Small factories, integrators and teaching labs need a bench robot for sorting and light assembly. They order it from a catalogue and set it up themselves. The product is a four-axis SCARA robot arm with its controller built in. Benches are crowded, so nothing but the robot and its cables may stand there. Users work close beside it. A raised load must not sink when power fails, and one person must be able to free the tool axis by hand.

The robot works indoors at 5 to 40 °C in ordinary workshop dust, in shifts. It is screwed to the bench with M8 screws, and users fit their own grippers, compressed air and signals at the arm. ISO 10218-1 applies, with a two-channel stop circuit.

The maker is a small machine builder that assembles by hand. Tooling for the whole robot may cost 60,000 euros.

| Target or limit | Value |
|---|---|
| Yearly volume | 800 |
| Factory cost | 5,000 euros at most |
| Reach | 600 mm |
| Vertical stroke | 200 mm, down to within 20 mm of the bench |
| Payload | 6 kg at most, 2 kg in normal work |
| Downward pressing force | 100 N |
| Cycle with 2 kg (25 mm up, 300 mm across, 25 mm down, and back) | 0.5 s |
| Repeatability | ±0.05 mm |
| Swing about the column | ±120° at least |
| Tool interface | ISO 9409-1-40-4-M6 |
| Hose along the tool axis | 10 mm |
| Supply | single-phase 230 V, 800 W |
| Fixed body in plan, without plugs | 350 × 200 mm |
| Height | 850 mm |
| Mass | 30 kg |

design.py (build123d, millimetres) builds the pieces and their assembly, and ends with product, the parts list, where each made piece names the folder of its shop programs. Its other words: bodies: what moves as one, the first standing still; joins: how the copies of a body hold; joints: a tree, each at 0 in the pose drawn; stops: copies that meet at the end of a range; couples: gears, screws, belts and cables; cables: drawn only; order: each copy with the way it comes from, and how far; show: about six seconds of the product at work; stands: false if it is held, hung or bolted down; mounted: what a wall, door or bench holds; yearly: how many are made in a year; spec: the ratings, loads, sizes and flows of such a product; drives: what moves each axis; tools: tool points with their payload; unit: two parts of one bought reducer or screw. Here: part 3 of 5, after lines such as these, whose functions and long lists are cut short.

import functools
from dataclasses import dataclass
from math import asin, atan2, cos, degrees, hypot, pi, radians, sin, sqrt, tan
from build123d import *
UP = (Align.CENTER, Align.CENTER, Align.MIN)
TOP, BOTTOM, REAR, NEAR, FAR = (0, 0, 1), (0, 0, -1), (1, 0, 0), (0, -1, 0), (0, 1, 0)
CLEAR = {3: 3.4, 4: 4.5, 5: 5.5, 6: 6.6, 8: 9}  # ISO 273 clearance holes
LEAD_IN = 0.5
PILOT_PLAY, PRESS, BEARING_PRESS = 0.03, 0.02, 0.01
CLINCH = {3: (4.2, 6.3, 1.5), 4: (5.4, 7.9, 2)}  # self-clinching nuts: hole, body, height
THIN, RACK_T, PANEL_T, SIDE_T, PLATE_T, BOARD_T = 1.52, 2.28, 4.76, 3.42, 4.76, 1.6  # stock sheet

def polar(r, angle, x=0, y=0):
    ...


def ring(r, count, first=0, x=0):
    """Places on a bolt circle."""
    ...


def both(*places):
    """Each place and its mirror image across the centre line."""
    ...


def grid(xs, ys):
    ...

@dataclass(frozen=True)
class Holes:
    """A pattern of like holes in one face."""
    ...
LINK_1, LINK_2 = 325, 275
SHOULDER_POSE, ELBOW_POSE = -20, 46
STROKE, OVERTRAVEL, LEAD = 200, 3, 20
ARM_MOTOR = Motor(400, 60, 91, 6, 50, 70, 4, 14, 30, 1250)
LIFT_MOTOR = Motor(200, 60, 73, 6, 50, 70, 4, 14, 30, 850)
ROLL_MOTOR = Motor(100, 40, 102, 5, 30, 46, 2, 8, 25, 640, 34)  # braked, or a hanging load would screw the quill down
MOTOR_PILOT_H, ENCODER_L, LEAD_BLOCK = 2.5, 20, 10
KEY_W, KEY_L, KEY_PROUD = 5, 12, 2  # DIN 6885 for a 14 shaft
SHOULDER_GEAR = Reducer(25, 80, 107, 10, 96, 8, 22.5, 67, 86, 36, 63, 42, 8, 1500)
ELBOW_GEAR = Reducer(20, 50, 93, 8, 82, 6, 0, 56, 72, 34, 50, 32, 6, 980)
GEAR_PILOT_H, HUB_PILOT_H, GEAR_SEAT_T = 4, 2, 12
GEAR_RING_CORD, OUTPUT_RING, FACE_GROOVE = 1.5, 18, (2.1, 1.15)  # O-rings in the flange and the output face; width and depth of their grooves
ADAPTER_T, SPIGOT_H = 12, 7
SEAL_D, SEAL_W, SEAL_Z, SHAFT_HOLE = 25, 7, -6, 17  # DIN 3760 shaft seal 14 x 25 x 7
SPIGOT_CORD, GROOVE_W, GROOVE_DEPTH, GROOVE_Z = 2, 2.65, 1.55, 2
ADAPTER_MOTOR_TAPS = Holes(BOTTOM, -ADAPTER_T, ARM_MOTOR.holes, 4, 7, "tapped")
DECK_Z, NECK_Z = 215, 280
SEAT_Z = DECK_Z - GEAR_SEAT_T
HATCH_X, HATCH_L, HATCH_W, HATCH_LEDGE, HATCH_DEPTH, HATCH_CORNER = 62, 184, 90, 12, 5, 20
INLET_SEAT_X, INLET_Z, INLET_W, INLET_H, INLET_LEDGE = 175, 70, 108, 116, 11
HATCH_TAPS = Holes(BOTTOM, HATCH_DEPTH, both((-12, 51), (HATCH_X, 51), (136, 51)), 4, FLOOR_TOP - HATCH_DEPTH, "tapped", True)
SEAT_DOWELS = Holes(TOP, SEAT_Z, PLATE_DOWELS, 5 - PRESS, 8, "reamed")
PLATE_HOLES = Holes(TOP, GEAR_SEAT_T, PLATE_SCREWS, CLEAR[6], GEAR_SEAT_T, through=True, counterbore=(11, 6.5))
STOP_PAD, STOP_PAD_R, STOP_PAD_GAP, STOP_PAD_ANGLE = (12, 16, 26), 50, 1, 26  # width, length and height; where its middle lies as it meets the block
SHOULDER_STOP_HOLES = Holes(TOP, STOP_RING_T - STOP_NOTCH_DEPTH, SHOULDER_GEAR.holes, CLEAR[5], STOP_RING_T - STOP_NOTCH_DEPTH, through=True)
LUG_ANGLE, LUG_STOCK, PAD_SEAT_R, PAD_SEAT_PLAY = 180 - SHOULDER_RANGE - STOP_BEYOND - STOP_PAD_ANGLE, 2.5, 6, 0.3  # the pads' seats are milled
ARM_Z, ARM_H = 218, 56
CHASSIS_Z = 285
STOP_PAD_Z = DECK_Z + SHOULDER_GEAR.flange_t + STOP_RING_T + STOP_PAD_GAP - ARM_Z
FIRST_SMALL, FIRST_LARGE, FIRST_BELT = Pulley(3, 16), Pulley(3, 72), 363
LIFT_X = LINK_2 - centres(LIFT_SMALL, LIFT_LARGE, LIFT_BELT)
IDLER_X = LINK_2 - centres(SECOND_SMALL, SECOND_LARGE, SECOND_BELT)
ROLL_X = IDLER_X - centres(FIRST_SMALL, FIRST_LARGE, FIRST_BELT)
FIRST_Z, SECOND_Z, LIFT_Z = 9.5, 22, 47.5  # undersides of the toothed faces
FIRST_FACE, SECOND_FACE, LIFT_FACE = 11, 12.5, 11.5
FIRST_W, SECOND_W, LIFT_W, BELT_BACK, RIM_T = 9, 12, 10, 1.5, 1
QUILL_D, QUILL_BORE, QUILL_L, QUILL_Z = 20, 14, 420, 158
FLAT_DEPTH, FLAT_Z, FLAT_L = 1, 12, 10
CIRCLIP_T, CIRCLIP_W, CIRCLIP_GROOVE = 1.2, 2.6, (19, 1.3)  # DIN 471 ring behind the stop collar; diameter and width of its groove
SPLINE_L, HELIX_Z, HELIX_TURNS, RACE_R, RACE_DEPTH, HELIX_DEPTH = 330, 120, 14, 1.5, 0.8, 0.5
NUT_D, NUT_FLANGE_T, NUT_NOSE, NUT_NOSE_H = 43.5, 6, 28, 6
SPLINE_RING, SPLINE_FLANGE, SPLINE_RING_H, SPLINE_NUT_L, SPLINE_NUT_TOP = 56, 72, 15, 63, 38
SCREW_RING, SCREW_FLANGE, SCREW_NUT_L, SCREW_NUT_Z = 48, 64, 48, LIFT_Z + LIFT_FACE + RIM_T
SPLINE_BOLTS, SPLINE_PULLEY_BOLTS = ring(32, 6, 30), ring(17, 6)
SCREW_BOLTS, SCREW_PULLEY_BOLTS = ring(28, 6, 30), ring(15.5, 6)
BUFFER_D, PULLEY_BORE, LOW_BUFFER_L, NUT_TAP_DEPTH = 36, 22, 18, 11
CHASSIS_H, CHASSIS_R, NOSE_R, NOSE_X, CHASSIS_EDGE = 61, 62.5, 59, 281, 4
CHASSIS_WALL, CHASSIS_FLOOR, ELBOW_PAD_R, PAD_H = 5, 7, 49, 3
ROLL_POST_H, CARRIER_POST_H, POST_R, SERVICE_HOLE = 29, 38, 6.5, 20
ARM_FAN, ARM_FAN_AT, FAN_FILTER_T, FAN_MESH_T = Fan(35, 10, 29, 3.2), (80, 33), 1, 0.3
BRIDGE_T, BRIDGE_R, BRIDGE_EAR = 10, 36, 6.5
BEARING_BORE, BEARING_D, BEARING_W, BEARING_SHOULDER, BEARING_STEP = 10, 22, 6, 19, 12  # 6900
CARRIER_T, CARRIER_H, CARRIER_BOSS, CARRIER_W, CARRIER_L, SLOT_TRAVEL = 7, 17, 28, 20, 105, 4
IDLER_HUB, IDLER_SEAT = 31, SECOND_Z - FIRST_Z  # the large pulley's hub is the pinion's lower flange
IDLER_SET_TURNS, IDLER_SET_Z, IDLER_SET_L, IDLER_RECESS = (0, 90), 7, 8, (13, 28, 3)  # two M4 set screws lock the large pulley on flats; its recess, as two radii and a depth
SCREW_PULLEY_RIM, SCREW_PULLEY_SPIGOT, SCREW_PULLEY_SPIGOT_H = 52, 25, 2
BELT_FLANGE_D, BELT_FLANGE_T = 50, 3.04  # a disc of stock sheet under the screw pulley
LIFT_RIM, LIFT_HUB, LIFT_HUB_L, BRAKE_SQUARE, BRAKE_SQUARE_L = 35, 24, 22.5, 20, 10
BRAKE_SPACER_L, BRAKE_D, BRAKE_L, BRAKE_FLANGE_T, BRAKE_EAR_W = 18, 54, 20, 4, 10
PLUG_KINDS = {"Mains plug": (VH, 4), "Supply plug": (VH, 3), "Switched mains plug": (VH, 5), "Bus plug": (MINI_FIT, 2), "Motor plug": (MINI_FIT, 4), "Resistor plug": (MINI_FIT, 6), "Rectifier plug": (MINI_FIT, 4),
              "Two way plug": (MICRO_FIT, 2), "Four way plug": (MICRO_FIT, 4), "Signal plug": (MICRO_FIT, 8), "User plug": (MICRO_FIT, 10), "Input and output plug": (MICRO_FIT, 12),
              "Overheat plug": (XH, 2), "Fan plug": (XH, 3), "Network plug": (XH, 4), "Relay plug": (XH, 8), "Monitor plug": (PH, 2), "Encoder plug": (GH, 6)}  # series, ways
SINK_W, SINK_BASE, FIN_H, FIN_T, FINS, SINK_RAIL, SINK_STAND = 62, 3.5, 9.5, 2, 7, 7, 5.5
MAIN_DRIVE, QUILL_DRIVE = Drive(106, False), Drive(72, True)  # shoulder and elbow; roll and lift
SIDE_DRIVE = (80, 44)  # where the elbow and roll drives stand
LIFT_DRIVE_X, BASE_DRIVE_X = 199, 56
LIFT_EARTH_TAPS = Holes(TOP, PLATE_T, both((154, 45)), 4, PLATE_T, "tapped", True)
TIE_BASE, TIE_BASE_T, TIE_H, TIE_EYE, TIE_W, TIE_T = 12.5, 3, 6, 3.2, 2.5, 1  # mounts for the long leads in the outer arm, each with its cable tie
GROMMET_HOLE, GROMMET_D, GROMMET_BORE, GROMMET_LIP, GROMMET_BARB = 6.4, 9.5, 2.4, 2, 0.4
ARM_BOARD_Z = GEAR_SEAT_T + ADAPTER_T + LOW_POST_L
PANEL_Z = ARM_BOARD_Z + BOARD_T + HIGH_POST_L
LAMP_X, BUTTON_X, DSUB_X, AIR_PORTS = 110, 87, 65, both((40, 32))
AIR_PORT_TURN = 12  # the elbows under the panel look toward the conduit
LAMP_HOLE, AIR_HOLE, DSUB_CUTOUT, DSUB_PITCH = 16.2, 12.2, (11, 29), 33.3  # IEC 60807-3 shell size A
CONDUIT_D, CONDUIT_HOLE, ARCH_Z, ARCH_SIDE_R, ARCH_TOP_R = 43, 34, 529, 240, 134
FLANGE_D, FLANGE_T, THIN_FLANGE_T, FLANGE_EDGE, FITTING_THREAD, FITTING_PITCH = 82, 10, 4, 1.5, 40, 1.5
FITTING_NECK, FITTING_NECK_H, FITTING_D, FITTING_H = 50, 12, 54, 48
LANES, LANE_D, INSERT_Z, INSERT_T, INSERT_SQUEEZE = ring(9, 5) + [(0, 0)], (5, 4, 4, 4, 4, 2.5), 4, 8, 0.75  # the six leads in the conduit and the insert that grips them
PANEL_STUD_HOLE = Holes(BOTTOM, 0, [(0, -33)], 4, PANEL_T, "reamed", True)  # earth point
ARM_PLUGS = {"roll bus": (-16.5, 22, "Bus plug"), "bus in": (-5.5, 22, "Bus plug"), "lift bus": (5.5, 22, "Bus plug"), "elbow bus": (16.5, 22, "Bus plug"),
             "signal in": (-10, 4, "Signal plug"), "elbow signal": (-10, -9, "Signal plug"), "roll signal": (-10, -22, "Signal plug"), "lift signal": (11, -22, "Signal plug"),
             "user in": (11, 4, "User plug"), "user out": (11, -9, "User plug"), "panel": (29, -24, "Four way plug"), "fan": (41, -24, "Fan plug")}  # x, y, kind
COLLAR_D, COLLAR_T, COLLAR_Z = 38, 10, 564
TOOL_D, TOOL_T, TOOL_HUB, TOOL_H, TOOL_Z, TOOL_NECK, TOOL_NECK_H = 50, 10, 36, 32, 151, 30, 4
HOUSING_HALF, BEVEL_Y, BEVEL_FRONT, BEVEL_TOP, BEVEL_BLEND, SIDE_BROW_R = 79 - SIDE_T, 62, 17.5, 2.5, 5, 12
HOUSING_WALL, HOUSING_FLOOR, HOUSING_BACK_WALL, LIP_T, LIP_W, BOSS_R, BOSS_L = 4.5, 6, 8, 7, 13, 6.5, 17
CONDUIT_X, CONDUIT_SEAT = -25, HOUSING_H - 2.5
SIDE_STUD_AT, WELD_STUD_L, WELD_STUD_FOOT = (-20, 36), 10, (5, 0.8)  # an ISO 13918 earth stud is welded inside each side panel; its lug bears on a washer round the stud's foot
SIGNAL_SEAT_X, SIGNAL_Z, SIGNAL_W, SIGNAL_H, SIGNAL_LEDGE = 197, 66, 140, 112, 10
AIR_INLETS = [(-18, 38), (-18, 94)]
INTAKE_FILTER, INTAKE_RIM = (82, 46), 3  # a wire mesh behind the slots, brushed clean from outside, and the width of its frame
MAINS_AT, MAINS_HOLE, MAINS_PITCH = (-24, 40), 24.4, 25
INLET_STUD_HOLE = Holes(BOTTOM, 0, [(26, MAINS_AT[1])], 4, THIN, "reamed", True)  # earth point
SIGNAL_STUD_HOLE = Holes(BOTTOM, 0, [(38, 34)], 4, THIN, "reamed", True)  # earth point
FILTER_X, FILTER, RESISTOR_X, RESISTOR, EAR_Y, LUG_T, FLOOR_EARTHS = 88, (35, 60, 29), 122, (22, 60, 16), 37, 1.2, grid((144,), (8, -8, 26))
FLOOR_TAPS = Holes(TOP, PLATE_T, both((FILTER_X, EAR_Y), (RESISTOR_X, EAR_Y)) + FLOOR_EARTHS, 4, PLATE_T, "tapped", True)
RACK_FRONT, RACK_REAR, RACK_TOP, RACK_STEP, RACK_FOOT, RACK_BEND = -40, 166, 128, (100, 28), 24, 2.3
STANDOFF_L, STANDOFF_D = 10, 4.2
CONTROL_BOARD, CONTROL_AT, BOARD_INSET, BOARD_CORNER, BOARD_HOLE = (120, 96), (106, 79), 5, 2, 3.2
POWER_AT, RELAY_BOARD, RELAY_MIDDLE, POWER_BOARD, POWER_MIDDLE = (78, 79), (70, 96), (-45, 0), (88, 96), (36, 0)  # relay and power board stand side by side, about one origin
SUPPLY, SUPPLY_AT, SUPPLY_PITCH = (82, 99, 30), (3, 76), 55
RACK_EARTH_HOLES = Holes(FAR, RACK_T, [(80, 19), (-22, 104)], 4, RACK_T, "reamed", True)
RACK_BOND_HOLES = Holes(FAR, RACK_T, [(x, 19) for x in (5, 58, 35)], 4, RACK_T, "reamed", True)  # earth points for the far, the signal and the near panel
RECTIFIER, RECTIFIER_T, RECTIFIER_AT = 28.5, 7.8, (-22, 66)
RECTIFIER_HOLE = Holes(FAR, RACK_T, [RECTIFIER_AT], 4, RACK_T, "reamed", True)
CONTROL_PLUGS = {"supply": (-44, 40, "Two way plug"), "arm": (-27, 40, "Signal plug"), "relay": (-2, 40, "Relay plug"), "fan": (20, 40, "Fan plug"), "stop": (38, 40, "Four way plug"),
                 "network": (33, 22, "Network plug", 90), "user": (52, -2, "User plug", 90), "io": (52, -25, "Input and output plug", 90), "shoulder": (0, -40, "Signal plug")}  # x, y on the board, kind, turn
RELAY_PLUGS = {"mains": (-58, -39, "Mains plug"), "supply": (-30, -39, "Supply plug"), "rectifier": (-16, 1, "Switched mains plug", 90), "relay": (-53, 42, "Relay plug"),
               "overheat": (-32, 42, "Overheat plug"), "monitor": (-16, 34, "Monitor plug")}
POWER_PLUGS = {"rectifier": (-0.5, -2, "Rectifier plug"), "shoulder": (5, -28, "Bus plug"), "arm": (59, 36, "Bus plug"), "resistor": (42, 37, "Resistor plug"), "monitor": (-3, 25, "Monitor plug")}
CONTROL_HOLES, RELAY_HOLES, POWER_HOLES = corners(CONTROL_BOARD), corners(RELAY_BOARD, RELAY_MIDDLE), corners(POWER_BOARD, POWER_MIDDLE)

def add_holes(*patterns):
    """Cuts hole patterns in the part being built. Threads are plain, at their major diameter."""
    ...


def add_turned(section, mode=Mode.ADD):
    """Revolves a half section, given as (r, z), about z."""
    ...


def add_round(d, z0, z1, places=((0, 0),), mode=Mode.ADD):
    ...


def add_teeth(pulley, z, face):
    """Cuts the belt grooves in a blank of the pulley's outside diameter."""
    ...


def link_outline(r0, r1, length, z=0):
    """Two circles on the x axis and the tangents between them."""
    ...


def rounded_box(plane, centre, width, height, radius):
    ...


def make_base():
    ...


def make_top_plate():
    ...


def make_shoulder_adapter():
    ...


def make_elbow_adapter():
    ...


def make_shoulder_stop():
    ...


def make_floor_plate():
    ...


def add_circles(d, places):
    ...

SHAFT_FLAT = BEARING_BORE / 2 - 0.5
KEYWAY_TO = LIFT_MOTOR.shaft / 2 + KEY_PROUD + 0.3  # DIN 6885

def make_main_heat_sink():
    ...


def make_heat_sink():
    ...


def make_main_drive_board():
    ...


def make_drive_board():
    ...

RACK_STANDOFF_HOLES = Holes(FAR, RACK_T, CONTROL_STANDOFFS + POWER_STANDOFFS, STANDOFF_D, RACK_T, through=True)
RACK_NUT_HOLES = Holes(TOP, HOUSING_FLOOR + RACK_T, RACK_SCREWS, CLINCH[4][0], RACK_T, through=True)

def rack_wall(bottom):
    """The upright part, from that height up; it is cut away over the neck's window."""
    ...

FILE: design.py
def make_rack():
    outer = RACK_BEND + RACK_T
    with BuildPart() as rack:
        with BuildSketch(Plane.XZ):
            add(rack_wall(HOUSING_FLOOR + outer))
        extrude(amount=-RACK_T)
        with BuildSketch(Plane.YZ.offset(RACK_FRONT)):
            with Locations((outer, HOUSING_FLOOR + outer)):
                Circle(outer)
                Circle(RACK_BEND, mode=Mode.SUBTRACT)
                Rectangle(outer, outer, align=Align.MAX, mode=Mode.INTERSECT)
            with Locations((outer, HOUSING_FLOOR)):
                Rectangle(RACK_FOOT - outer, RACK_T, align=Align.MIN)
        extrude(amount=RACK_STEP[0] - RACK_FRONT)
        add_holes(RACK_STANDOFF_HOLES, RACK_NUT_HOLES, RACK_EARTH_HOLES, RACK_BOND_HOLES, RECTIFIER_HOLE)
    return rack.part


# ---------------------------------------------------------------- bought parts, to their catalogue sizes
CAP_HEADS = {3: (5.5, 2.5), 4: (7, 3), 5: (8.5, 4), 6: (10, 5), 8: (13, 6)}  # ISO 4762: head, key
SUNK_HEADS = {4: (8.96, 2.5), 6: (13.44, 4)}  # ISO 10642: head, key
BUTTON_HEADS = {3: (5.7, 1.65, 2), 4: (7.6, 2.2, 2.5)}  # ISO 7380: head, height, key
WASHERS = {4: (4.3, 9, 0.8), 5: (5.3, 10, 1), 6: (6.4, 12, 1.6)}  # ISO 7089
END_WASHER, PULLEY_WASHER = (4.3, 12, 1), (5.3, 15, 2)  # ISO 7093, DIN 7349


def add_hexagon(across, z0, z1, mode=Mode.ADD):
    with BuildSketch(Plane.XY.offset(z0), mode=Mode.PRIVATE) as hexagon:
        RegularPolygon(across / 2, 6, major_radius=False)
    extrude(hexagon.sketch, amount=z1 - z0, mode=mode)


def shank(d, length):
    return [(0, -length), (0.4 * d, -length), (d / 2, 0.1 * d - length)]


@functools.cache
def make_cap_screw(d, length):
    head, key = CAP_HEADS[d]
    with BuildPart() as screw:
        add_turned([*shank(d, length), (d / 2, 0), (head / 2, 0), (head / 2, 0.9 * d), (head / 2 - 0.1 * d, d), (0, d)])
        add_hexagon(key, 0.45 * d, d, Mode.SUBTRACT)
    return screw.part


@functools.cache
def make_button_screw(d, length):
    head, height, key = BUTTON_HEADS[d]
    with BuildPart() as screw:
        add_turned([*shank(d, length), (d / 2, 0), (head / 2, 0), (head / 2, 0.15 * height), (0.42 * head, 0.55 * height), (0.24 * head, height), (0, height)])
        add_hexagon(key, 0.3 * height, height, Mode.SUBTRACT)
    return screw.part


@functools.cache
def make_sunk_screw(length, d=4):
    head, key = SUNK_HEADS[d]
    with BuildPart() as screw:
        add_turned([*shank(d, length), (d / 2, (d - head) / 2), (head / 2, 0), (0, 0)])
        add_hexagon(key, -0.45 * d, 0, Mode.SUBTRACT)
    return screw.part


@functools.cache
def make_set_screw(d, length):
    with BuildPart() as screw:
        add_turned([*shank(d, length), (d / 2, 0), (0, 0)])
        add_hexagon(d / 2, -d / 2, 0, Mode.SUBTRACT)
    return screw.part


@functools.cache
def make_dowel(d, length):
    with BuildPart() as pin:
        Cylinder(d / 2, length, align=UP)
        chamfer(pin.edges().filter_by(GeomType.CIRCLE), d / 10)
    return pin.part


@functools.cache
def make_sleeve(bore, outside, length):
    """A washer, a standoff or a plain ring."""
    with BuildPart() as sleeve:
        Cylinder(outside / 2, length, align=UP)
        Hole(bore / 2)
    return sleeve.part


@functools.cache
def make_clinch_stud(d, length):
    with BuildPart() as stud:
        add_round(d, 0, length)
        chamfer(stud.edges().sort_by(Axis.Z)[-1], d / 10)
    return stud.part


@functools.cache
def make_weld_stud():
    foot, foot_t = WELD_STUD_FOOT
    with BuildPart() as stud:
        add_round(foot, 0, foot_t)
        add_round(4, 0, WELD_STUD_L)
        chamfer(stud.edges().sort_by(Axis.Z)[-1], 0.4)
    return stud.part


@functools.cache
def make_nut():
    """ISO 4032 M4."""
    with BuildPart() as nut:
        add_hexagon(7, 0, 3.2)
        Hole(2)
    return nut.part


@functools.cache
def make_clinch_nut(d):
    hole, body, height = CLINCH[d]
    with BuildPart() as nut:
        add_turned([(d / 2, -0.9), (hole / 2, -0.9), (hole / 2, 0), (body / 2, 0), (body / 2, height), (d / 2, height)])
    return nut.part


@functools.cache
def make_o_ring(bore, cord):
    with BuildPart() as seal:
        Torus((bore + cord) / 2, cord / 2)
    return seal.part


def make_shaft_seal():
    r, bore = SEAL_D / 2, ARM_MOTOR.shaft / 2
    with BuildPart() as seal:
        add_turned([(bore + 1, 0), (r, 0), (r, SEAL_W), (r - 1.5, SEAL_W), (r - 1.5, 1.5), (bore + 2, 1.5), (bore + 2, SEAL_W - 1), (bore, SEAL_W - 2)])
    return seal.part


@functools.cache
def make_spacer(d, across, length, stud=0):
    """Hexagon spacer, with a stud under it or tapped through."""
    with BuildPart() as spacer:
        add_hexagon(across, 0, length)
        add_round(d, length - 2 * d if stud else 0, length, mode=Mode.SUBTRACT)
        if stud:
            add_round(d, -stud, 0)
    return spacer.part


LOCK_HEX, LOCK_H, LOCK_STUD, LOCK_THREAD = 4.75, 5, 6, (2.845, 0.635)  # IEC 60807-3 screwlock: 4-40 UNC inside, an M3 stud beneath


def make_screwlock():
    with BuildPart() as post:
        add_hexagon(LOCK_HEX, 0, LOCK_H)
        add_round(LOCK_THREAD[0], 1, LOCK_H, mode=Mode.SUBTRACT)
        add_round(3, -LOCK_STUD, 0)
    return post.part


def make_circlip():
    """DIN 471, with its two lugs."""
    bore = CIRCLIP_GROOVE[0] / 2
    with BuildPart() as clip:
        with BuildSketch():
            Circle(bore + CIRCLIP_W)
            with Locations(*both((bore + 2, 3))):
                Circle(2)
                Circle(1, mode=Mode.SUBTRACT)
            Circle(bore, mode=Mode.SUBTRACT)
            Rectangle(QUILL_D, 1.5, align=(Align.MIN, Align.CENTER), mode=Mode.SUBTRACT)
        extrude(amount=CIRCLIP_T)
    return clip.part


def motor_section(motor, z):
    """Square, with a channel down each corner for the flange screws."""
    with BuildSketch(Plane.XY.offset(z)) as section:
        Rectangle(motor.side, motor.side)
        with PolarLocations(motor.bolt_circle / 2 + 8, 4, 45):
            SlotCenterToCenter(16, 9, mode=Mode.SUBTRACT)
    return section.sketch


def motor_inside(motor):
    """Stator diameter, bearing diameter, and where the two bearings stand."""
    return 0.8 * motor.side, 2 * motor.shaft + 4, -9, ENCODER_L + motor.brake - motor.length + 2


def motor_leads(motor):
    """Where the leads of winding, encoder and brake leave, toward the back."""
    y = (motor.side + LEAD_BLOCK) / 2
    return (8, y, ENCODER_L + motor.brake - motor.length + 2), (-8, y, 4 - motor.length), (0, -y, ENCODER_L - motor.length + 4)


@functools.cache
def make_motor_case(motor):
    stator, bearing, front, rear = motor_inside(motor)
    with BuildPart() as case:
        extrude(rounded_box(Plane.XY, (0, 0), motor.side, motor.side, 3), amount=-motor.flange)
        add_round(motor.pilot - 0.02, 0, MOTOR_PILOT_H)
        add_round(CLEAR[4], -motor.flange, 0, motor.holes, Mode.SUBTRACT)
        extrude(motor_section(motor, -motor.flange), amount=motor.flange + ENCODER_L + motor.brake - motor.length)
        with Locations(motor_leads(motor)[0]):
            Box(12, LEAD_BLOCK, 14, align=UP)
        add_round(stator, rear + 8, front - 1, mode=Mode.SUBTRACT)
        add_round(bearing, rear, front + 7, mode=Mode.SUBTRACT)
        add_round(motor.shaft + 1, -motor.length, MOTOR_PILOT_H, mode=Mode.SUBTRACT)
    return case.part


@functools.cache
def make_motor_stator(motor):
    stator, _, front, rear = motor_inside(motor)
    with BuildPart() as winding:
        add_round(stator, rear + 8, front - 1)
        Hole(0.3 * stator)
    return winding.part


@functools.cache
def make_motor_bearing(motor):
    return make_sleeve(motor.shaft + 0.04, motor_inside(motor)[1], 7)


KEY_Z = ARM_MOTOR.shaft_length - 2 - KEY_L / 2


@functools.cache
def make_motor_rotor(motor):
    """Shaft, magnets and the encoder's disc; the large shafts have a key seat and a tapped end, the small one a flat."""
    stator, _, front, rear = motor_inside(motor)
    with BuildPart() as rotor:
        add_round(motor.shaft, 10 - motor.length, motor.shaft_length)
        chamfer(rotor.edges().sort_by(Axis.Z)[-1], LEAD_IN)
        add_round(0.6 * stator - 1, rear + 9, front - 2)
        add_round(motor.shaft + 3, rear + 7.05, front - 0.05)
        add_round(0.6 * motor.side, 9 - motor.length, 10 - motor.length)
        if motor.shaft > 10:
            with Locations((KEY_W - KEY_PROUD - motor.shaft / 2, 0, KEY_Z)):
                Box(KEY_W, KEY_W, KEY_L, align=(Align.MAX, Align.CENTER, Align.CENTER), mode=Mode.SUBTRACT)
            add_round(5, motor.shaft_length - 10, motor.shaft_length, mode=Mode.SUBTRACT)
        else:
            with Locations((motor.shaft / 2 - 0.5, 0, 4)):
                Box(1, motor.shaft, motor.shaft_length, align=(Align.MIN, Align.CENTER, Align.MIN), mode=Mode.SUBTRACT)
    return rotor.part


@functools.cache
def make_encoder(motor):
    with BuildPart() as encoder:
        extrude(motor_section(motor, -motor.length), amount=ENCODER_L)
        with Locations(motor_leads(motor)[1]):
            Box(12, LEAD_BLOCK, 12, align=UP)
        add_round(0.6 * motor.side + 4, 7 - motor.length, ENCODER_L - motor.length, mode=Mode.SUBTRACT)
    return encoder.part


def make_motor_brake(motor):
    with BuildPart() as brake:
        extrude(motor_section(motor, ENCODER_L - motor.length), amount=motor.brake)
        with Locations(motor_leads(motor)[2]):
            Box(12, LEAD_BLOCK, 12, align=UP)
        add_round(motor.shaft + 1, -motor.length, 0, mode=Mode.SUBTRACT)
    return brake.part


def make_key():
    with BuildPart() as key:
        Box(KEY_W, KEY_W, KEY_L)
    return key.part


def roller_path(gear, play):
    """Section of the crossed roller bearing: a square on its corner."""
    r, z, half = gear.hub / 2 + 0.15, gear.length - 9, gear.size / 6 + play
    return [(r - half, z), (r, z - half), (r + half, z), (r, z + half)]


def gear_ring(gear):
    """Bore of the O-ring under the flange."""
    return gear.pilot + 8


def add_face_groove(bore, z):
    """The groove for an O-ring of that bore, from z upward."""
    width, depth = FACE_GROOVE
    r = (bore + GEAR_RING_CORD - width) / 2
    add_turned([(r, z), (r + width, z), (r + width, z + depth), (r, z + depth)], Mode.SUBTRACT)


@functools.cache
def make_circular_spline(gear, holes):
    """The fixed part of the reducer: flange, ring gear and outer race."""
    teeth, pilot, body, top = gear.hub / 2 + 0.1, (gear.pilot - 0.02) / 2, (gear.body - PILOT_PLAY) / 2, gear.length - HUB_PILOT_H - 1
    with BuildPart() as spline:
        add_turned([(teeth, -GEAR_PILOT_H), (pilot - LEAD_IN, -GEAR_PILOT_H), (pilot, LEAD_IN - GEAR_PILOT_H), (pilot, 0),
                    (gear.flange / 2, 0), (gear.flange / 2, gear.flange_t), (body, gear.flange_t), (body, top - 1), (body - 1, top),
                    (teeth + 0.2, top), (teeth + 0.2, top - 13), (teeth + 2, top - 13), (teeth + 2, gear.flange_t), (teeth, gear.flange_t)])
        add_turned(roller_path(gear, 0), Mode.SUBTRACT)
        add_face_groove(gear_ring(gear), 0)
        add_round(holes, 0, gear.flange_t, gear.holes, Mode.SUBTRACT)
    return spline.part


@functools.cache
def make_crossed_rollers(gear):
    with BuildPart() as rollers:
        add_turned(roller_path(gear, -0.03))
    return rollers.part


@functools.cache
def make_flexspline(gear):
    """The thin cup, with the inner race and output flange."""
    r, floor = gear.hub / 2 - 0.01, gear.length - 16
    with BuildPart() as cup:
        add_turned([(r - 0.8, -2), (r, -2), (r, gear.length - LEAD_IN), (r - LEAD_IN, gear.length), (7, gear.length), (7, floor), (r - 0.8, floor)])
        add_turned(roller_path(gear, 0), Mode.SUBTRACT)
        add_face_groove(OUTPUT_RING, gear.length - FACE_GROOVE[1])
        add_round(gear.hub_thread, gear.length - 11, gear.length, ring(gear.hub_circle / 2, 8), Mode.SUBTRACT)
    return cup.part


SHAFT_TIP = ARM_MOTOR.shaft_length - GEAR_SEAT_T - ADAPTER_T  # in the reducer's frame
GENERATOR_WEB = 3


@functools.cache
def make_wave_generator(gear):
    with BuildPart() as generator:
        add_round(gear.hub - 1.8, -1, 8)
        add_round(26, -9, SHAFT_TIP + GENERATOR_WEB)
        add_round(ARM_MOTOR.shaft, -9, SHAFT_TIP, mode=Mode.SUBTRACT)
        with Locations((0, 0, SHAFT_TIP)):
            Box(KEYWAY_TO, KEY_W, 20, align=(Align.MAX, Align.CENTER, Align.MAX), mode=Mode.SUBTRACT)
        Hole(CLEAR[5] / 2)
    return generator.part


RACES = ring(QUILL_D / 2 + RACE_R - RACE_DEPTH, 3, 30)


def make_quill():
    """Hollow shaft with a 20 mm lead ball track, three spline tracks, a flat for the tool and a groove for the circlip."""
    helix_r = QUILL_D / 2 + RACE_R - HELIX_DEPTH
    with BuildPart() as turn:
        with BuildSketch(Plane.XZ):
            with Locations(Location((helix_r, 0), 0)):
                Circle(RACE_R)
        sweep(path=Edge.make_helix(LEAD, LEAD, helix_r), is_frenet=True)
    with BuildPart() as quill:
        Cylinder(QUILL_D / 2, QUILL_L, align=UP, rotation=(0, 0, 60))
        chamfer(quill.edges().filter_by(GeomType.CIRCLE), LEAD_IN)
        for k in range(HELIX_TURNS):
            add(turn.part.moved(Location((0, 0, HELIX_Z + k * LEAD), 30)), mode=Mode.SUBTRACT)
        add_round(2 * RACE_R, 0, SPLINE_L, RACES, Mode.SUBTRACT)
        with Locations((0, QUILL_D / 2 - FLAT_DEPTH, FLAT_Z)):
            Box(QUILL_D, QUILL_D, FLAT_L, align=(Align.CENTER, Align.MIN, Align.MIN), mode=Mode.SUBTRACT)
        groove_r, groove_z = CIRCLIP_GROOVE[0] / 2, COLLAR_Z + COLLAR_T - QUILL_Z
        add_turned([(groove_r, groove_z), (QUILL_D, groove_z), (QUILL_D, groove_z + CIRCLIP_GROOVE[1]), (groove_r, groove_z + CIRCLIP_GROOVE[1])], Mode.SUBTRACT)
        Hole(QUILL_BORE / 2)
    return quill.part


def add_ball_rows(z0, z1, play, mode):
    """The two rows of balls between a nut and its support ring, as ribs on the nut."""
    for z in (z0 + 2, z1 - 4):
        add_round(NUT_D + 2 + 2 * play, z - play, z + 2 + play, mode=mode)


def make_spline_ring():
    with BuildPart() as support:
        add_round(SPLINE_FLANGE, -NUT_FLANGE_T, 0)
        add_round(SPLINE_RING - 0.02, 0, SPLINE_RING_H)
        add_round(CLEAR[4], -NUT_FLANGE_T, 0, SPLINE_BOLTS, Mode.SUBTRACT)
        Hole(NUT_D / 2 + 0.1)
        add_ball_rows(-NUT_FLANGE_T, SPLINE_RING_H, 0.04, Mode.SUBTRACT)
    return support.part


def make_spline_nut():
    bottom = SPLINE_NUT_TOP - SPLINE_NUT_L
    with BuildPart() as nut:
        add_round(NUT_D - 0.02, bottom, SPLINE_NUT_TOP)
        chamfer(nut.edges().filter_by(GeomType.CIRCLE), LEAD_IN)
        add_round(NUT_NOSE, bottom - NUT_NOSE_H, bottom)
        add_ball_rows(-NUT_FLANGE_T, SPLINE_RING_H, 0, Mode.ADD)
        Hole(QUILL_D / 2 + 0.03)
        add_round(2 * RACE_R - 0.06, bottom + 4, SPLINE_NUT_TOP - 4, RACES)
        add_round(4, SPLINE_NUT_TOP - NUT_TAP_DEPTH, SPLINE_NUT_TOP, SPLINE_PULLEY_BOLTS, Mode.SUBTRACT)
    return nut.part


SCREW_RING_Z = (CHASSIS_H - SCREW_NUT_Z, CHASSIS_H + BRIDGE_T + NUT_FLANGE_T - SCREW_NUT_Z)  # on the nut


def make_screw_ring():
    bottom, top = SCREW_RING_Z
    with BuildPart() as support:
        add_round(SCREW_RING - 0.02, bottom, top)
        add_round(SCREW_FLANGE, top - NUT_FLANGE_T, top)
        add_round(CLEAR[4], bottom, top, SCREW_BOLTS, Mode.SUBTRACT)
        Hole(NUT_D / 2 + 0.1)
        add_ball_rows(bottom, top, 0.04, Mode.SUBTRACT)
    return support.part


def make_screw_nut():
    with BuildPart() as nut:
        add_round(NUT_D, 0, SCREW_NUT_L)
        chamfer(nut.edges().filter_by(GeomType.CIRCLE), LEAD_IN)
        add_round(NUT_NOSE, SCREW_NUT_L, SCREW_NUT_L + NUT_NOSE_H)
        add_ball_rows(*SCREW_RING_Z, 0, Mode.ADD)
        Hole(QUILL_D / 2 + 0.03)
        add_round(SCREW_PULLEY_SPIGOT, 0, SCREW_PULLEY_SPIGOT_H + LEAD_IN, mode=Mode.SUBTRACT)
        add_round(4, 0, NUT_TAP_DEPTH, SCREW_PULLEY_BOLTS, Mode.SUBTRACT)
    return nut.part


def make_buffer(length):
    with BuildPart() as buffer:
        add_round(BUFFER_D, 0, length)
        Hole(QUILL_D / 2 + 0.5)
        add_round(0.97 * NUT_NOSE, 0, NUT_NOSE_H, mode=Mode.SUBTRACT)
    return buffer.part


def make_belt(small, large, span, width):
    """The back of the belt, lying on the tips of both pulleys."""
    with BuildPart() as belt:
        extrude(link_outline(small.r + BELT_BACK, large.r + BELT_BACK, span), amount=width)
        extrude(link_outline(small.r + 0.02, large.r + 0.02, span), amount=width, mode=Mode.SUBTRACT)
    return belt.part


ROLL_HUB, ROLL_HUB_L, ROLL_SET_Z = 16, 7, FIRST_FACE + 4


def make_roll_pulley():
    with BuildPart() as pulley:
        add_round(2 * FIRST_SMALL.r, 0, FIRST_FACE)
        add_teeth(FIRST_SMALL, 0, FIRST_FACE)
        for z in (-RIM_T, FIRST_FACE):
            add_round(2 * FIRST_SMALL.r + 5, z, z + RIM_T)
        add_round(ROLL_HUB, FIRST_FACE, FIRST_FACE + ROLL_HUB_L)
        Hole(ROLL_MOTOR.shaft / 2)
        add_holes(Holes(REAR, ROLL_HUB / 2, [(0, ROLL_SET_Z)], 3, 5))
    return pulley.part


def idler_set_seats(r):
    """On the axis of each set screw, so far from the shaft's."""
    return [Rot(0, 0, turn) * Plane((r, 0, IDLER_SET_Z), z_dir=REAR).location for turn in IDLER_SET_TURNS]


def make_idler_pulley():
    inner, outer, depth = IDLER_RECESS
    with BuildPart() as pulley:
        add_round(2 * FIRST_LARGE.r, 0, FIRST_FACE)
        add_teeth(FIRST_LARGE, 0, FIRST_FACE)
        add_round(2 * FIRST_LARGE.r + 5, -RIM_T, 0)
        add_round(IDLER_HUB, FIRST_FACE, IDLER_SEAT)
        add_round(2 * outer, -RIM_T, 0, mode=Mode.SUBTRACT)
        add_turned([(inner, 0), (outer, 0), (outer, depth), (inner, depth)], Mode.SUBTRACT)
        Hole(BEARING_BORE / 2)
        with Locations(*idler_set_seats(SHAFT_FLAT - LEAD_IN)):
            Cylinder(2, FIRST_LARGE.r, align=UP, mode=Mode.SUBTRACT)
    return pulley.part


def make_outer_ring():
    with BuildPart() as outer:
        add_turned([(9.1, 0), (BEARING_D / 2, 0), (BEARING_D / 2, BEARING_W), (9.1, BEARING_W), (9.1, BEARING_W - 0.3), (6.95, BEARING_W - 0.3), (6.95, 0.3), (9.1, 0.3)])
    return outer.part


BRAKE_DISC_Z, BRAKE_DISC_T, BRAKE_DISC_D = -14, 2, 44  # under the brake's flange


def make_brake():
    with BuildPart() as brake:
        with BuildSketch():
            for turn in (45, -45):
                SlotCenterToCenter(LIFT_MOTOR.bolt_circle, BRAKE_EAR_W, rotation=turn)
        extrude(amount=-BRAKE_FLANGE_T)
        add_round(BRAKE_D, -BRAKE_L, 0)
        Hole(LIFT_HUB / 2 + 1.5)
        add_round(BRAKE_DISC_D + 1, BRAKE_DISC_Z - 0.1, BRAKE_DISC_Z + BRAKE_DISC_T + 0.1, mode=Mode.SUBTRACT)
        add_round(CLEAR[4], -BRAKE_FLANGE_T, 0, LIFT_MOTOR.holes, Mode.SUBTRACT)
    return brake.part


def make_brake_disc():
    with BuildPart() as disc:
        with BuildSketch(Plane.XY.offset(BRAKE_DISC_Z)):
            Circle(BRAKE_DISC_D / 2)
            Rectangle(BRAKE_SQUARE + 0.1, BRAKE_SQUARE + 0.1, rotation=45, mode=Mode.SUBTRACT)
        extrude(amount=BRAKE_DISC_T)
    return disc.part


@functools.cache
def make_block(length, width, height):
    with BuildPart() as block:
        Box(length, width, height, align=UP)
    return block.part


@functools.cache
def make_plug(kind):
    """A keyed header with its plug and latch, along z."""
    series, ways = PLUG_KINDS[kind]
    width = series.ends + series.pitch * (ways / series.rows - 1)
    with BuildPart() as plug:
        Box(width, series.depth, series.header, align=UP)
        Box(width - 0.3 * series.ends, series.depth - 0.8, series.mated, align=UP)
        with Locations((0, -series.depth / 2, 0.7 * series.header)):
            Box(3, 0.4 * series.depth, series.mated / 2, align=UP)
    return plug.part


def make_can(size):
    """A filter or a resistor, with a fixing ear at each end."""
    with BuildPart() as can:
        extrude(rounded_box(Plane.XY, (0, 0), size[0], size[1], 3), amount=size[2])
        with BuildSketch():
            SlotCenterToCenter(2 * EAR_Y, 12, rotation=90)
            add_circles(CLEAR[4], both((0, EAR_Y)))
        extrude(amount=LUG_T)
    return can.part


def make_rectifier():
    with BuildPart() as rectifier:
        extrude(rounded_box(Plane.XY, (0, 0), RECTIFIER, RECTIFIER, 3), amount=RECTIFIER_T)
        Hole(CLEAR[4] / 2)
        with Locations((0, 0, RECTIFIER_T)), GridLocations(17, 17, 2, 2):
            Box(0.8, 6.3, 10, align=UP)
    return rectifier.part


BARREL_Y, BARREL_D, BARREL_H = 6.5, 3.6, 9


def make_lug():
    """A ring terminal whose barrel stands upright."""
    with BuildPart() as lug:
        with BuildSketch():
            Circle(4)
            Rectangle(BARREL_D - 0.6, BARREL_Y, align=(Align.CENTER, Align.MIN))
            Circle(2.15, mode=Mode.SUBTRACT)
        extrude(amount=LUG_T)
        add_round(BARREL_D, 0, BARREL_H, [(0, BARREL_Y)])
    return lug.part


def make_grommet():
    bore, neck, r, top = GROMMET_BORE / 2, GROMMET_HOLE / 2, GROMMET_D / 2, PLATE_T + GROMMET_LIP
    with BuildPart() as grommet:
        add_turned([(bore, -GROMMET_LIP), (neck - GROMMET_BARB, -GROMMET_LIP), (neck + GROMMET_BARB, 0), (neck, 0), (neck, PLATE_T), (r, PLATE_T), (r, top), (bore, top)])
    return grommet.part


def make_tie_mount():
    """With its cable tie drawn shut round a lead that runs along x."""
    with BuildPart() as mount:
        Box(TIE_BASE, TIE_BASE, TIE_BASE_T, align=UP)
        with BuildSketch(Plane.YZ):
            with Locations((0, TIE_H)):
                Circle(TIE_EYE / 2 + TIE_T)
                Rectangle(TIE_EYE + 2 * TIE_T, TIE_H, align=(Align.CENTER, Align.MAX))
                Circle(TIE_EYE / 2, mode=Mode.SUBTRACT)
        extrude(amount=TIE_W / 2, both=True)
    return mount.part


TERMINALS = (14, 14)  # the step for the supply's terminal strip


def make_supply():
    with BuildPart() as supply:
        Box(*SUPPLY, align=UP)
        with Locations((0, SUPPLY[1] / 2, SUPPLY[2])):
            Box(SUPPLY[0] - 20, 2 * TERMINALS[0], 2 * TERMINALS[1], mode=Mode.SUBTRACT)
        with Locations((0, -8, SUPPLY[2])), GridLocations(8, 0, 9, 1):
            Box(3, 60, 2, mode=Mode.SUBTRACT)
        add_round(3, 0, 5, both((0, SUPPLY_PITCH / 2)), Mode.SUBTRACT)
    return supply.part


def make_fan(size):
    with BuildPart() as fan:
        with BuildSketch():
            RectangleRounded(size.side, size.side, 3)
            Circle(size.side / 2 - 1.5, mode=Mode.SUBTRACT)
            Circle(size.side / 4)
            add_circles(size.hole, size.holes())
        extrude(amount=size.t)
        with Locations((0, 0, size.t / 2)), PolarLocations(0.35 * size.side, 7):
            Box(0.26 * size.side, 0.22 * size.side, 1, rotation=(40, 0, 0))
    return fan.part


def make_fan_filter():
    with BuildPart() as screen:
        with BuildSketch():
            RectangleRounded(ARM_FAN.side, ARM_FAN.side, 3)
            add_circles(ARM_FAN.hole, ARM_FAN.holes())
        extrude(amount=FAN_FILTER_T)
        add_round(ARM_FAN.side - 3, FAN_MESH_T, FAN_FILTER_T, mode=Mode.SUBTRACT)  # the mesh is drawn as a skin
    return screen.part


def make_intake_filter():
    with BuildPart() as screen:
        extrude(rounded_box(Plane.XY, (0, 0), *INTAKE_FILTER, 3), amount=FAN_FILTER_T)
        with Locations((0, 0, FAN_MESH_T)):
            Box(INTAKE_FILTER[0] - 2 * INTAKE_RIM, INTAKE_FILTER[1] - 2 * INTAKE_RIM, FAN_FILTER_T, align=UP, mode=Mode.SUBTRACT)  # the mesh is drawn as a skin
    return screen.part


PANEL_THREAD, AIR_THREAD, PANEL_BODY_L, NUT_T = 16, 12, 26, 3


@functools.cache
def make_panel_nut(d):
    with BuildPart() as nut:
        add_hexagon(d + 3 if d > AIR_THREAD else d + 2, 0, NUT_T)
        Hole(d / 2)
    return nut.part


def add_panel_body(length):
    add_round(PANEL_THREAD, -10, 0)
    add_round(PANEL_THREAD - 2, -length, 0)


LAMP_D, LAMP_BEZEL, LENS_R = 19, 5, 8


def make_lamp():
    with BuildPart() as lamp:
        add_round(LAMP_D, 0, LAMP_BEZEL)
        add_panel_body(PANEL_BODY_L + PANEL_T)
    return lamp.part


def make_lens():
    with BuildPart() as lens:
        Sphere(LENS_R, arc_size1=0, align=UP)
    return lens.part


def make_button():
    with BuildPart() as button:
        add_turned([(0, 0), (9, 0), (9, 1.5), (7.5, 2.5), (6.3, 2.5), (6.3, 1.5), (6, 1.5), (6, 3.5), (0, 3.5)])
        add_panel_body(PANEL_BODY_L + PANEL_T)
    return button.part


SOCKET_L = 18  # behind the panel


def make_socket(keys):
    with BuildPart() as socket:
        add_hexagon(18, 0, 3)
        add_round(12, 0, 12.5)
        add_panel_body(SOCKET_L)
        add_round(9, 5, 12.5, mode=Mode.SUBTRACT)
        add_round(1.5, 5, 11, [polar(4.5, angle) for angle in keys])
    return socket.part


DSUB_L = 22


def make_dsub():
    with BuildPart() as socket:
        extrude(rounded_box(Plane.XY, (0, 0), 12.5, 39.2, 1), amount=1)
        add_round(CLEAR[3], 0, 1, both((0, DSUB_PITCH / 2)), Mode.SUBTRACT)
        with BuildSketch(Plane.XY.offset(1)) as shell:
            Trapezoid(25.5, 8.4, 80, rotation=90)
            fillet(shell.vertices(), 2)
        extrude(amount=6)
        extrude(rounded_box(Plane.XY, (0, 0), DSUB_CUTOUT[0] - 0.6, DSUB_CUTOUT[1] - 0.6, 2), amount=-DSUB_L)
        add_round(1.2, 3, 7, grid((-1.4,), [2.77 * k - 9.7 for k in range(8)]) + grid((1.4,), [2.77 * k - 8.3 for k in range(7)]), Mode.SUBTRACT)
    return socket.part


AIR_STEM, AIR_PORT, AIR_TUBE = 9, (16, -15), 4


def make_release_ring():
    bore = AIR_TUBE / 2 + 0.2
    with BuildPart() as collet:
        add_turned([(r, AIR_STEM + z) for r, z in ((bore, -4), (4, -4), (4, -3), (3.2, -3), (3.2, 0), (5.5, 0), (5.5, 2), (bore, 2))])
    return collet.part


def make_air_fitting():
    """Bulkhead elbow; z = 0 bears on the inside of the panel."""
    with BuildPart() as fitting:
        add_round(AIR_THREAD, 0, AIR_STEM)
        add_hexagon(14, -4, 0)
        add_round(10, AIR_PORT[1] - 5, 0)
        with Locations(Plane.YZ), Locations((0, AIR_PORT[1], 0)):
            Cylinder(4.5, AIR_PORT[0], align=UP)
            Cylinder(AIR_TUBE / 2, AIR_PORT[0], align=UP, mode=Mode.SUBTRACT)
        add_round(AIR_TUBE + 0.4, AIR_PORT[1] - 2.5, AIR_STEM, mode=Mode.SUBTRACT)
        add(make_release_ring(), mode=Mode.SUBTRACT)
    return fitting.part


MAINS_FLANGE, MAINS_FLANGE_T, MAINS_THREAD, MAINS_NOSE, MAINS_L, MAINS_CAP_Z = 32, 2.5, 22, 16, 18, 9.5


def make_mains_inlet():
    with BuildPart() as inlet:
        extrude(rounded_box(Plane.XY, (0, 0), MAINS_FLANGE, MAINS_FLANGE, 3), amount=MAINS_FLANGE_T)
        add_round(CLEAR[3], 0, MAINS_FLANGE_T, grid(*[(-MAINS_PITCH / 2, MAINS_PITCH / 2)] * 2), Mode.SUBTRACT)
        add_round(MAINS_HOLE - 0.4, -MAINS_L, MAINS_CAP_Z)
        add_round(MAINS_THREAD, 0, MAINS_NOSE)
        add_round(MAINS_THREAD - 4, 4, MAINS_NOSE, mode=Mode.SUBTRACT)
        add_round(2.5, 4, 12, ring(4.5, 3, 90))
    return inlet.part

def make_mains_cap():
    with BuildPart() as cap:
        add_turned([(MAINS_THREAD / 2, 0), (14, 0), (14, 8.5), (12.5, 10), (5, 10), (5, 13), (4, 14), (0, 14), (0, 7.5), (MAINS_THREAD / 2, 7.5)])
        add_round(3, 0, 10, ring(14.7, 12, 15), Mode.SUBTRACT)
    return cap.part


def make_cable_insert():
    """Each hole is slit to the rim, so that the insert is folded round leads that have their plugs on."""
    with BuildPart() as insert:
        with BuildSketch():
            Circle(CONDUIT_HOLE / 2 + INSERT_SQUEEZE)
            for d, lane in zip(LANE_D, LANES):
                add_circles(d + 0.2, [lane])
                with Locations(Location(lane, degrees(atan2(lane[1], lane[0])) if any(lane) else 180)):
                    Rectangle(CONDUIT_HOLE, 0.2, align=(Align.MIN, Align.CENTER), mode=Mode.SUBTRACT)
        extrude(amount=INSERT_T / 2, both=True)
    return insert.part


def make_conduit_fitting():
    bore, socket = CONDUIT_HOLE / 2, CONDUIT_D / 2 + 0.3
    with BuildPart() as fitting:
        add_turned([(bore, 1 - FLANGE_T), (FITTING_THREAD / 2, 1 - FLANGE_T), (FITTING_THREAD / 2, 0), (FITTING_NECK / 2, 0), (FITTING_NECK / 2, FITTING_NECK_H - 1.5), (FITTING_NECK / 2 - 1, FITTING_NECK_H - 1.5),
                    (FITTING_NECK / 2 - 1, FITTING_NECK_H), (FITTING_D / 2, FITTING_NECK_H), (FITTING_D / 2, FITTING_H - 1), (FITTING_D / 2 - 1, FITTING_H), (socket, FITTING_H), (socket, 20), (bore, 20)])
        with PolarLocations(FITTING_NECK / 2 + 0.5, 6):
            Box(3, 20, 8, align=UP, mode=Mode.SUBTRACT)
        with Locations((0, 0, 32)), PolarLocations(FITTING_D / 2, 4, 30):
            Box(3, 6, 11, mode=Mode.SUBTRACT)
    return fitting.part


# ---------------------------------------------------------------- where things stand
FLIP = Rot(180, 0, 0)
HEADING_1 = 180 + SHOULDER_POSE
HEADING_2 = HEADING_1 + ELBOW_POSE
ELBOW_AT = polar(LINK_1, HEADING_1)
QUILL_AT = polar(LINK_2, HEADING_2, *ELBOW_AT)
INNER = Pos(0, 0, ARM_Z) * Rot(0, 0, HEADING_1)
OUTER = Pos(*ELBOW_AT, CHASSIS_Z) * Rot(0, 0, HEADING_2)
HOUSING = Pos(0, 0, NECK_Z)
NOSE = OUTER * Pos(LINK_2, 0, 0)
IDLER = OUTER * Pos(IDLER_X, 0, 0)
PANEL = OUTER * Pos(0, 0, PANEL_Z)
PANEL_FACE = PANEL * Pos(0, 0, PANEL_T)
FLOOR = Pos(0, 0, HATCH_DEPTH - PLATE_T)
INLET = Plane.YZ.offset(INLET_SEAT_X).location
SIGNAL = HOUSING * Plane.YZ.offset(SIGNAL_SEAT_X).location
ROLL_PLATE_AT, LIFT_PLATE_AT = OUTER * Pos(0, 0, ROLL_POST_H), OUTER * Pos(0, 0, CHASSIS_H)
SHOULDER_GEAR_AT, ELBOW_GEAR_AT = Pos(0, 0, DECK_Z), OUTER * FLIP
GEARS = (SHOULDER_GEAR_AT, ELBOW_GEAR_AT)
ADAPTERS = [gear * Pos(0, 0, -GEAR_SEAT_T) for gear in GEARS]
ARM_ROTORS = [adapter * Pos(0, 0, -ADAPTER_T) for adapter in ADAPTERS]
ARM_CASES = [rotor * Rot(0, 0, turn) for rotor, turn in zip(ARM_ROTORS, (0, 180))]
LIFT_ROTOR = LIFT_PLATE_AT * Pos(LIFT_X, 0, PLATE_T) * FLIP
ROLL_ROTOR = ROLL_PLATE_AT * Pos(ROLL_X, 0, PLATE_T) * FLIP
LIFT_CASE, ROLL_CASE = LIFT_ROTOR * Rot(0, 0, 180), ROLL_ROTOR * Rot(0, 0, -90)
LIFT_PULLEY_AT = OUTER * Pos(LIFT_X, 0, LIFT_Z)
BRAKE_AT = LIFT_PLATE_AT * Pos(LIFT_X, 0, -BRAKE_SPACER_L)
SCREW_NUT_AT = NOSE * Pos(0, 0, SCREW_NUT_Z)
COLLAR_AT, TOOL_AT = Pos(*QUILL_AT, COLLAR_Z), Pos(*QUILL_AT, TOOL_Z)
ROOF_SEAT = HOUSING * Pos(CONDUIT_X, 0, CONDUIT_SEAT)
FITTINGS = (ROOF_SEAT * Pos(0, 0, FLANGE_T), PANEL_FACE * Pos(0, 0, THIN_FLANGE_T))
ARCH_HEADING, ARCH_SPAN = degrees(atan2(ELBOW_AT[1], ELBOW_AT[0] - CONDUIT_X)), hypot(ELBOW_AT[0] - CONDUIT_X, ELBOW_AT[1])
INSERTS = [Pos(fitting.position) * Pos(0, 0, INSERT_Z) * Rot(0, 0, ARCH_HEADING) * Rot(0, tilt, 0) for fitting, tilt in zip(FITTINGS, (0, 180))]
DRIVES = [Pos(BASE_DRIVE_X, 0, HATCH_DEPTH) * Rot(0, 0, -90),
          ROLL_PLATE_AT * Pos(*SIDE_DRIVE, PLATE_T),
          ROLL_PLATE_AT * Pos(SIDE_DRIVE[0], -SIDE_DRIVE[1], PLATE_T) * Rot(0, 0, 180),
          LIFT_PLATE_AT * Pos(LIFT_DRIVE_X, 0, PLATE_T) * Rot(0, 0, -90)]  # shoulder, elbow, roll, lift
DRIVE_BOARDS = [drive * Plane.XZ.offset(SINK_STAND).location for drive in DRIVES]
DRIVE_KINDS = (MAIN_DRIVE, MAIN_DRIVE, QUILL_DRIVE, QUILL_DRIVE)
BOARD_NAMES, SINK_NAMES = [[f"Main {name.lower()}-1", f"Main {name.lower()}-2", f"{name}-1", f"{name}-2"] for name in ("Drive board", "Heat sink")]
SHOULDER_STOP_AT, ELBOW_STOP_AT = SHOULDER_GEAR_AT * Pos(0, 0, SHOULDER_GEAR.flange_t), INNER * Pos(LINK_1, 0, ARM_H) * Rot(0, 0, 180)
STOP_PADS = [INNER * Rot(0, 0, side * LUG_ANGLE) * Pos(STOP_PAD_R, 0, STOP_PAD_Z) for side in (1, -1)]
IDLER_PULLEY_AT = IDLER * Pos(0, 0, FIRST_Z)
BELT_FLANGE_AT, ARM_FAN_PLACE = NOSE * Pos(0, 0, LIFT_Z - BELT_FLANGE_T), OUTER * Pos(*ARM_FAN_AT, CHASSIS_FLOOR + FAN_FILTER_T)
ARM_BOARD_AT = OUTER * Pos(0, 0, ARM_BOARD_Z)
CONTROL_BOARD_AT = HOUSING * Plane((CONTROL_AT[0], RACK_T - STANDOFF_L, CONTROL_AT[1]), x_dir=REAR, z_dir=NEAR).location
POWER_BOARD_AT = HOUSING * Plane((POWER_AT[0], STANDOFF_L, POWER_AT[1]), x_dir=(-1, 0, 0), z_dir=FAR).location
SUPPLY_PLACE = HOUSING * Plane((SUPPLY_AT[0], 0, SUPPLY_AT[1]), x_dir=REAR, z_dir=NEAR).location
RECTIFIER_PLACE = HOUSING * Plane(RECTIFIER_HOLE.mouths()[0], x_dir=REAR, z_dir=FAR).location
AIR_FITTINGS = [PANEL * Pos(*p) * Rot(0, 0, 180 + side * AIR_PORT_TURN) for p, side in zip(AIR_PORTS, (1, -1))] + [SIGNAL * Pos(*p) * Rot(0, 0, turn) for p, turn in zip(AIR_INLETS, (90, 90))]
LIFT_MOTOR_TOP = CHASSIS_H + PLATE_T + LIFT_MOTOR.length
TIE_MOUNTS = [Plane((LIFT_X, -LIFT_MOTOR.side / 2, LIFT_MOTOR_TOP - ENCODER_L / 2), x_dir=TOP, z_dir=NEAR).location, *[Pos(*p, LIFT_MOTOR_TOP) for p in both((LIFT_X - 15, 18))],
              Plane((ROLL_X - ROLL_MOTOR.side / 2, 6, 62), x_dir=BOTTOM, z_dir=(-1, 0, 0)).location]  # in the frame of the chassis: for the lift's brake, bus and signals, and for the fan
SIDE_PANELS = (HOUSING * Plane.XZ.offset(HOUSING_HALF).location, HOUSING * Plane((0, HOUSING_HALF, 0), x_dir=(-1, 0, 0), z_dir=FAR).location)


def rack_stud(place, out=FAR):
    return HOUSING * Plane((place[0], RACK_T * (out == FAR), place[1]), x_dir=TOP, z_dir=out).location, RACK_T


def panel_stud(panel, hole):
    return panel * Pos(*hole.places[0]) * FLIP * Rot(0, 0, -90), hole.depth


EARTH_STUDS = [*map(rack_stud, RACK_EARTH_HOLES.places), panel_stud(PANEL, PANEL_STUD_HOLE), panel_stud(INLET, INLET_STUD_HOLE),
               *map(rack_stud, RACK_BOND_HOLES.places, (FAR, FAR, NEAR)), panel_stud(SIGNAL, SIGNAL_STUD_HOLE)]
WELD_STUDS = [HOUSING * Plane((SIDE_STUD_AT[0], -inward[1] * HOUSING_HALF, SIDE_STUD_AT[1]), x_dir=(-inward[1], 0, 0), z_dir=inward).location for inward in (FAR, NEAR)]
EARTH_SCREWS = [FLOOR * Pos(*p, PLATE_T) * Rot(0, 0, turn) for p, turn in zip(FLOOR_EARTHS, (0, 180, 0))] + [LIFT_PLATE_AT * Pos(*p) * Rot(0, 0, 90) for p in LIFT_EARTH_TAPS.mouths()]
STUD_LUGS = [place for place, _ in EARTH_STUDS] + [place * Pos(0, 0, WASHERS[5][2]) for place in WELD_STUDS]
# Three on the floor plate, two on the lift plate, two on the rack, one each on user and inlet panel; three more on the rack, and one each on the signal, near and far panel
EARTH_LUGS = EARTH_SCREWS + STUD_LUGS


def list_plugs():
    """Every plug by board and role: its copy's name, its kind and its place."""
    found = []
    for name, board, drive in zip(BOARD_NAMES, DRIVE_BOARDS, DRIVE_KINDS):
        for role, (x, kind) in drive.plugs.items():
            series = PLUG_KINDS[kind][0]
            found.append((name, role, kind, board * Pos(x, drive.top - series.header, BOARD_T + series.depth / 2) * Rot(-90, 0, 0)))
    for name, board, plugs in (("Arm board-1", ARM_BOARD_AT, ARM_PLUGS), ("Control board-1", CONTROL_BOARD_AT, CONTROL_PLUGS),
                               ("Relay board-1", POWER_BOARD_AT, RELAY_PLUGS), ("Power board-1", POWER_BOARD_AT, POWER_PLUGS)):
        found += [(name, role, kind, board * Pos(x, y, BOARD_T) * Rot(0, 0, sum(turn))) for role, (x, y, kind, *turn) in plugs.items()]
    return {(board, role): (f"{kind}-{sum(other[2] == kind for other in found[:k + 1])}", kind, place) for k, (board, role, kind, place) in enumerate(found)}


PLUGS = list_plugs()


def placed_plugs(kind):
    return [place * make_plug(kind) for _, other, place in PLUGS.values() if other == kind]


def at(place, holes, above=0):
    """Places for screws, washers or pins in a hole pattern of the piece that stands at place."""
    return [place * seat for seat in holes.seats(above)]


def on(place, points, z=0):
    return [place * Pos(x, y, z) for x, y in points]


def bearings(motor, place):
    return [place * Pos(0, 0, z) for z in motor_inside(motor)[2:]]


def keyed(rotor):
    return rotor * Pos(KEY_W / 2 - KEY_PROUD - ARM_MOTOR.shaft / 2, 0, KEY_Z)


HERE = Location()

if __name__ == "__main__":
    main_heat_sink, heat_sink, main_drive_board, drive_board = make_main_heat_sink(), make_heat_sink(), make_main_drive_board(), make_drive_board()
    release_ring, conduit_fitting, screwlock = make_release_ring(), make_conduit_fitting(), make_screwlock()
    cable_insert, shaft_seal, key, outer_ring, air_fitting, lug = make_cable_insert(), make_shaft_seal(), make_key(), make_outer_ring(), make_air_fitting(), make_lug()
    shoulder_output, elbow_output = Pos(0, 0, DECK_Z) * Rot(0, 0, HEADING_1), INNER * Pos(LINK_1, 0, CHASSIS_Z - ARM_Z) * FLIP
    idler_bearings = [IDLER * Pos(0, 0, CARRIER_POST_H + z) for z in (0, CARRIER_H - BEARING_W)]
    shaft_top, shaft_bottom = IDLER * Pos(0, 0, CARRIER_POST_H + CARRIER_H), IDLER_PULLEY_AT * FLIP
    rack_holes = on(CONTROL_BOARD_AT, CONTROL_HOLES) + on(POWER_BOARD_AT, RELAY_HOLES + POWER_HOLES)
    assembly = Compound(children=[
        Location() * make_base(),  # Base-1
        *[p * make_dowel(5, 16) for p in at(HERE, SEAT_DOWELS, -SEAT_DOWELS.depth)],  # Seat dowel
        Pos(0, 0, SEAT_Z) * make_top_plate(),  # Top plate-1
        *[p * make_cap_screw(6, 16) for p in at(Pos(0, 0, SEAT_Z), PLATE_HOLES, -PLATE_HOLES.counterbore[1])],  # Top plate screw
        ADAPTERS[0] * make_shoulder_adapter(),  # Shoulder adapter-1
        ADAPTERS[1] * make_elbow_adapter(),  # Elbow adapter-1
        *[p * Pos(0, 0, SEAL_Z) * shaft_seal for p in ADAPTERS],  # Shaft seal
        ADAPTERS[0] * Pos(0, 0, GROOVE_Z + GROOVE_W / 2) * make_o_ring(SHOULDER_GEAR.pilot - 2 * SPIGOT_CORD, SPIGOT_CORD),  # Shoulder spigot ring-1
        ADAPTERS[1] * Pos(0, 0, GROOVE_Z + GROOVE_W / 2) * make_o_ring(ELBOW_GEAR.pilot - 2 * SPIGOT_CORD, SPIGOT_CORD),  # Elbow spigot ring-1
        *[p * make_motor_case(ARM_MOTOR) for p in ARM_CASES],  # Arm motor case
        *[p * make_motor_stator(ARM_MOTOR) for p in ARM_CASES],  # Arm motor stator
        *[p * make_motor_rotor(ARM_MOTOR) for p in ARM_ROTORS],  # Arm motor rotor
        *[p * make_motor_bearing(ARM_MOTOR) for case in ARM_CASES for p in bearings(ARM_MOTOR, case)],  # Arm motor bearing
        *[p * make_encoder(ARM_MOTOR) for p in ARM_CASES],  # Arm motor encoder
        *[p * make_cap_screw(4, 12) for adapter in ADAPTERS for p in at(adapter, ADAPTER_MOTOR_TAPS, ARM_MOTOR.flange)],  # Arm motor screw
        *[keyed(p) * key for p in (*ARM_ROTORS, LIFT_ROTOR)],  # Key
        SHOULDER_GEAR_AT * make_circular_spline(SHOULDER_GEAR, CLEAR[5]),  # Shoulder circular spline-1
        SHOULDER_GEAR_AT * make_crossed_rollers(SHOULDER_GEAR),  # Shoulder crossed rollers-1
        shoulder_output * make_flexspline(SHOULDER_GEAR),  # Shoulder flexspline-1
        SHOULDER_GEAR_AT * make_wave_generator(SHOULDER_GEAR),  # Shoulder wave generator-1
        SHOULDER_GEAR_AT * Pos(0, 0, 0.6) * make_o_ring(gear_ring(SHOULDER_GEAR), GEAR_RING_CORD),  # Shoulder face ring-1
        *[p * Pos(0, 0, gear.length - 0.6) * make_o_ring(OUTPUT_RING, GEAR_RING_CORD) for p, gear in zip(GEARS, (SHOULDER_GEAR, ELBOW_GEAR))],  # Output ring
        *[p * Pos(0, 0, SHAFT_TIP + GENERATOR_WEB) * make_sleeve(*WASHERS[5]) for p in GEARS],  # Generator washer
        *[p * Pos(0, 0, SHAFT_TIP + GENERATOR_WEB + WASHERS[5][2]) * make_cap_screw(5, 12) for p in GEARS],  # Generator screw
        SHOULDER_STOP_AT * make_shoulder_stop(),  # Shoulder stop-1
        *[p * make_cap_screw(5, 35) for p in at(SHOULDER_STOP_AT, SHOULDER_STOP_HOLES)],  # Shoulder gear screw
        FLOOR * make_floor_plate(),  # Floor plate-1
        *[p * make_sunk_screw(12) for p in at(HERE, HATCH_TAPS, PLATE_T)],  # Floor screw
        FLOOR * Pos(FILTER_X, 0, PLATE_T) * make_can(FILTER),  # Line filter-1
        FLOOR * Pos(RESISTOR_X, 0, PLATE_T) * make_can(RESISTOR),  # Braking resistor-1
        *[p * lug for p in EARTH_LUGS],  # Earth lug
        *[p * make_button_screw(4, 6) for p in at(FLOOR, FLOOR_TAPS, LUG_T)[:4]],  # Ear screw
        *[p * Pos(0, 0, LUG_T) * make_button_screw(4, 6) for p in EARTH_SCREWS],  # Earth screw
        *[p * Pos(0, 0, -sheet) * make_clinch_stud(4, 10) for p, sheet in EARTH_STUDS],  # Earth stud
        *[p * make_weld_stud() for p in WELD_STUDS],  # Weld stud
        *[p * make_sleeve(*WASHERS[5]) for p in WELD_STUDS],  # Stud washer
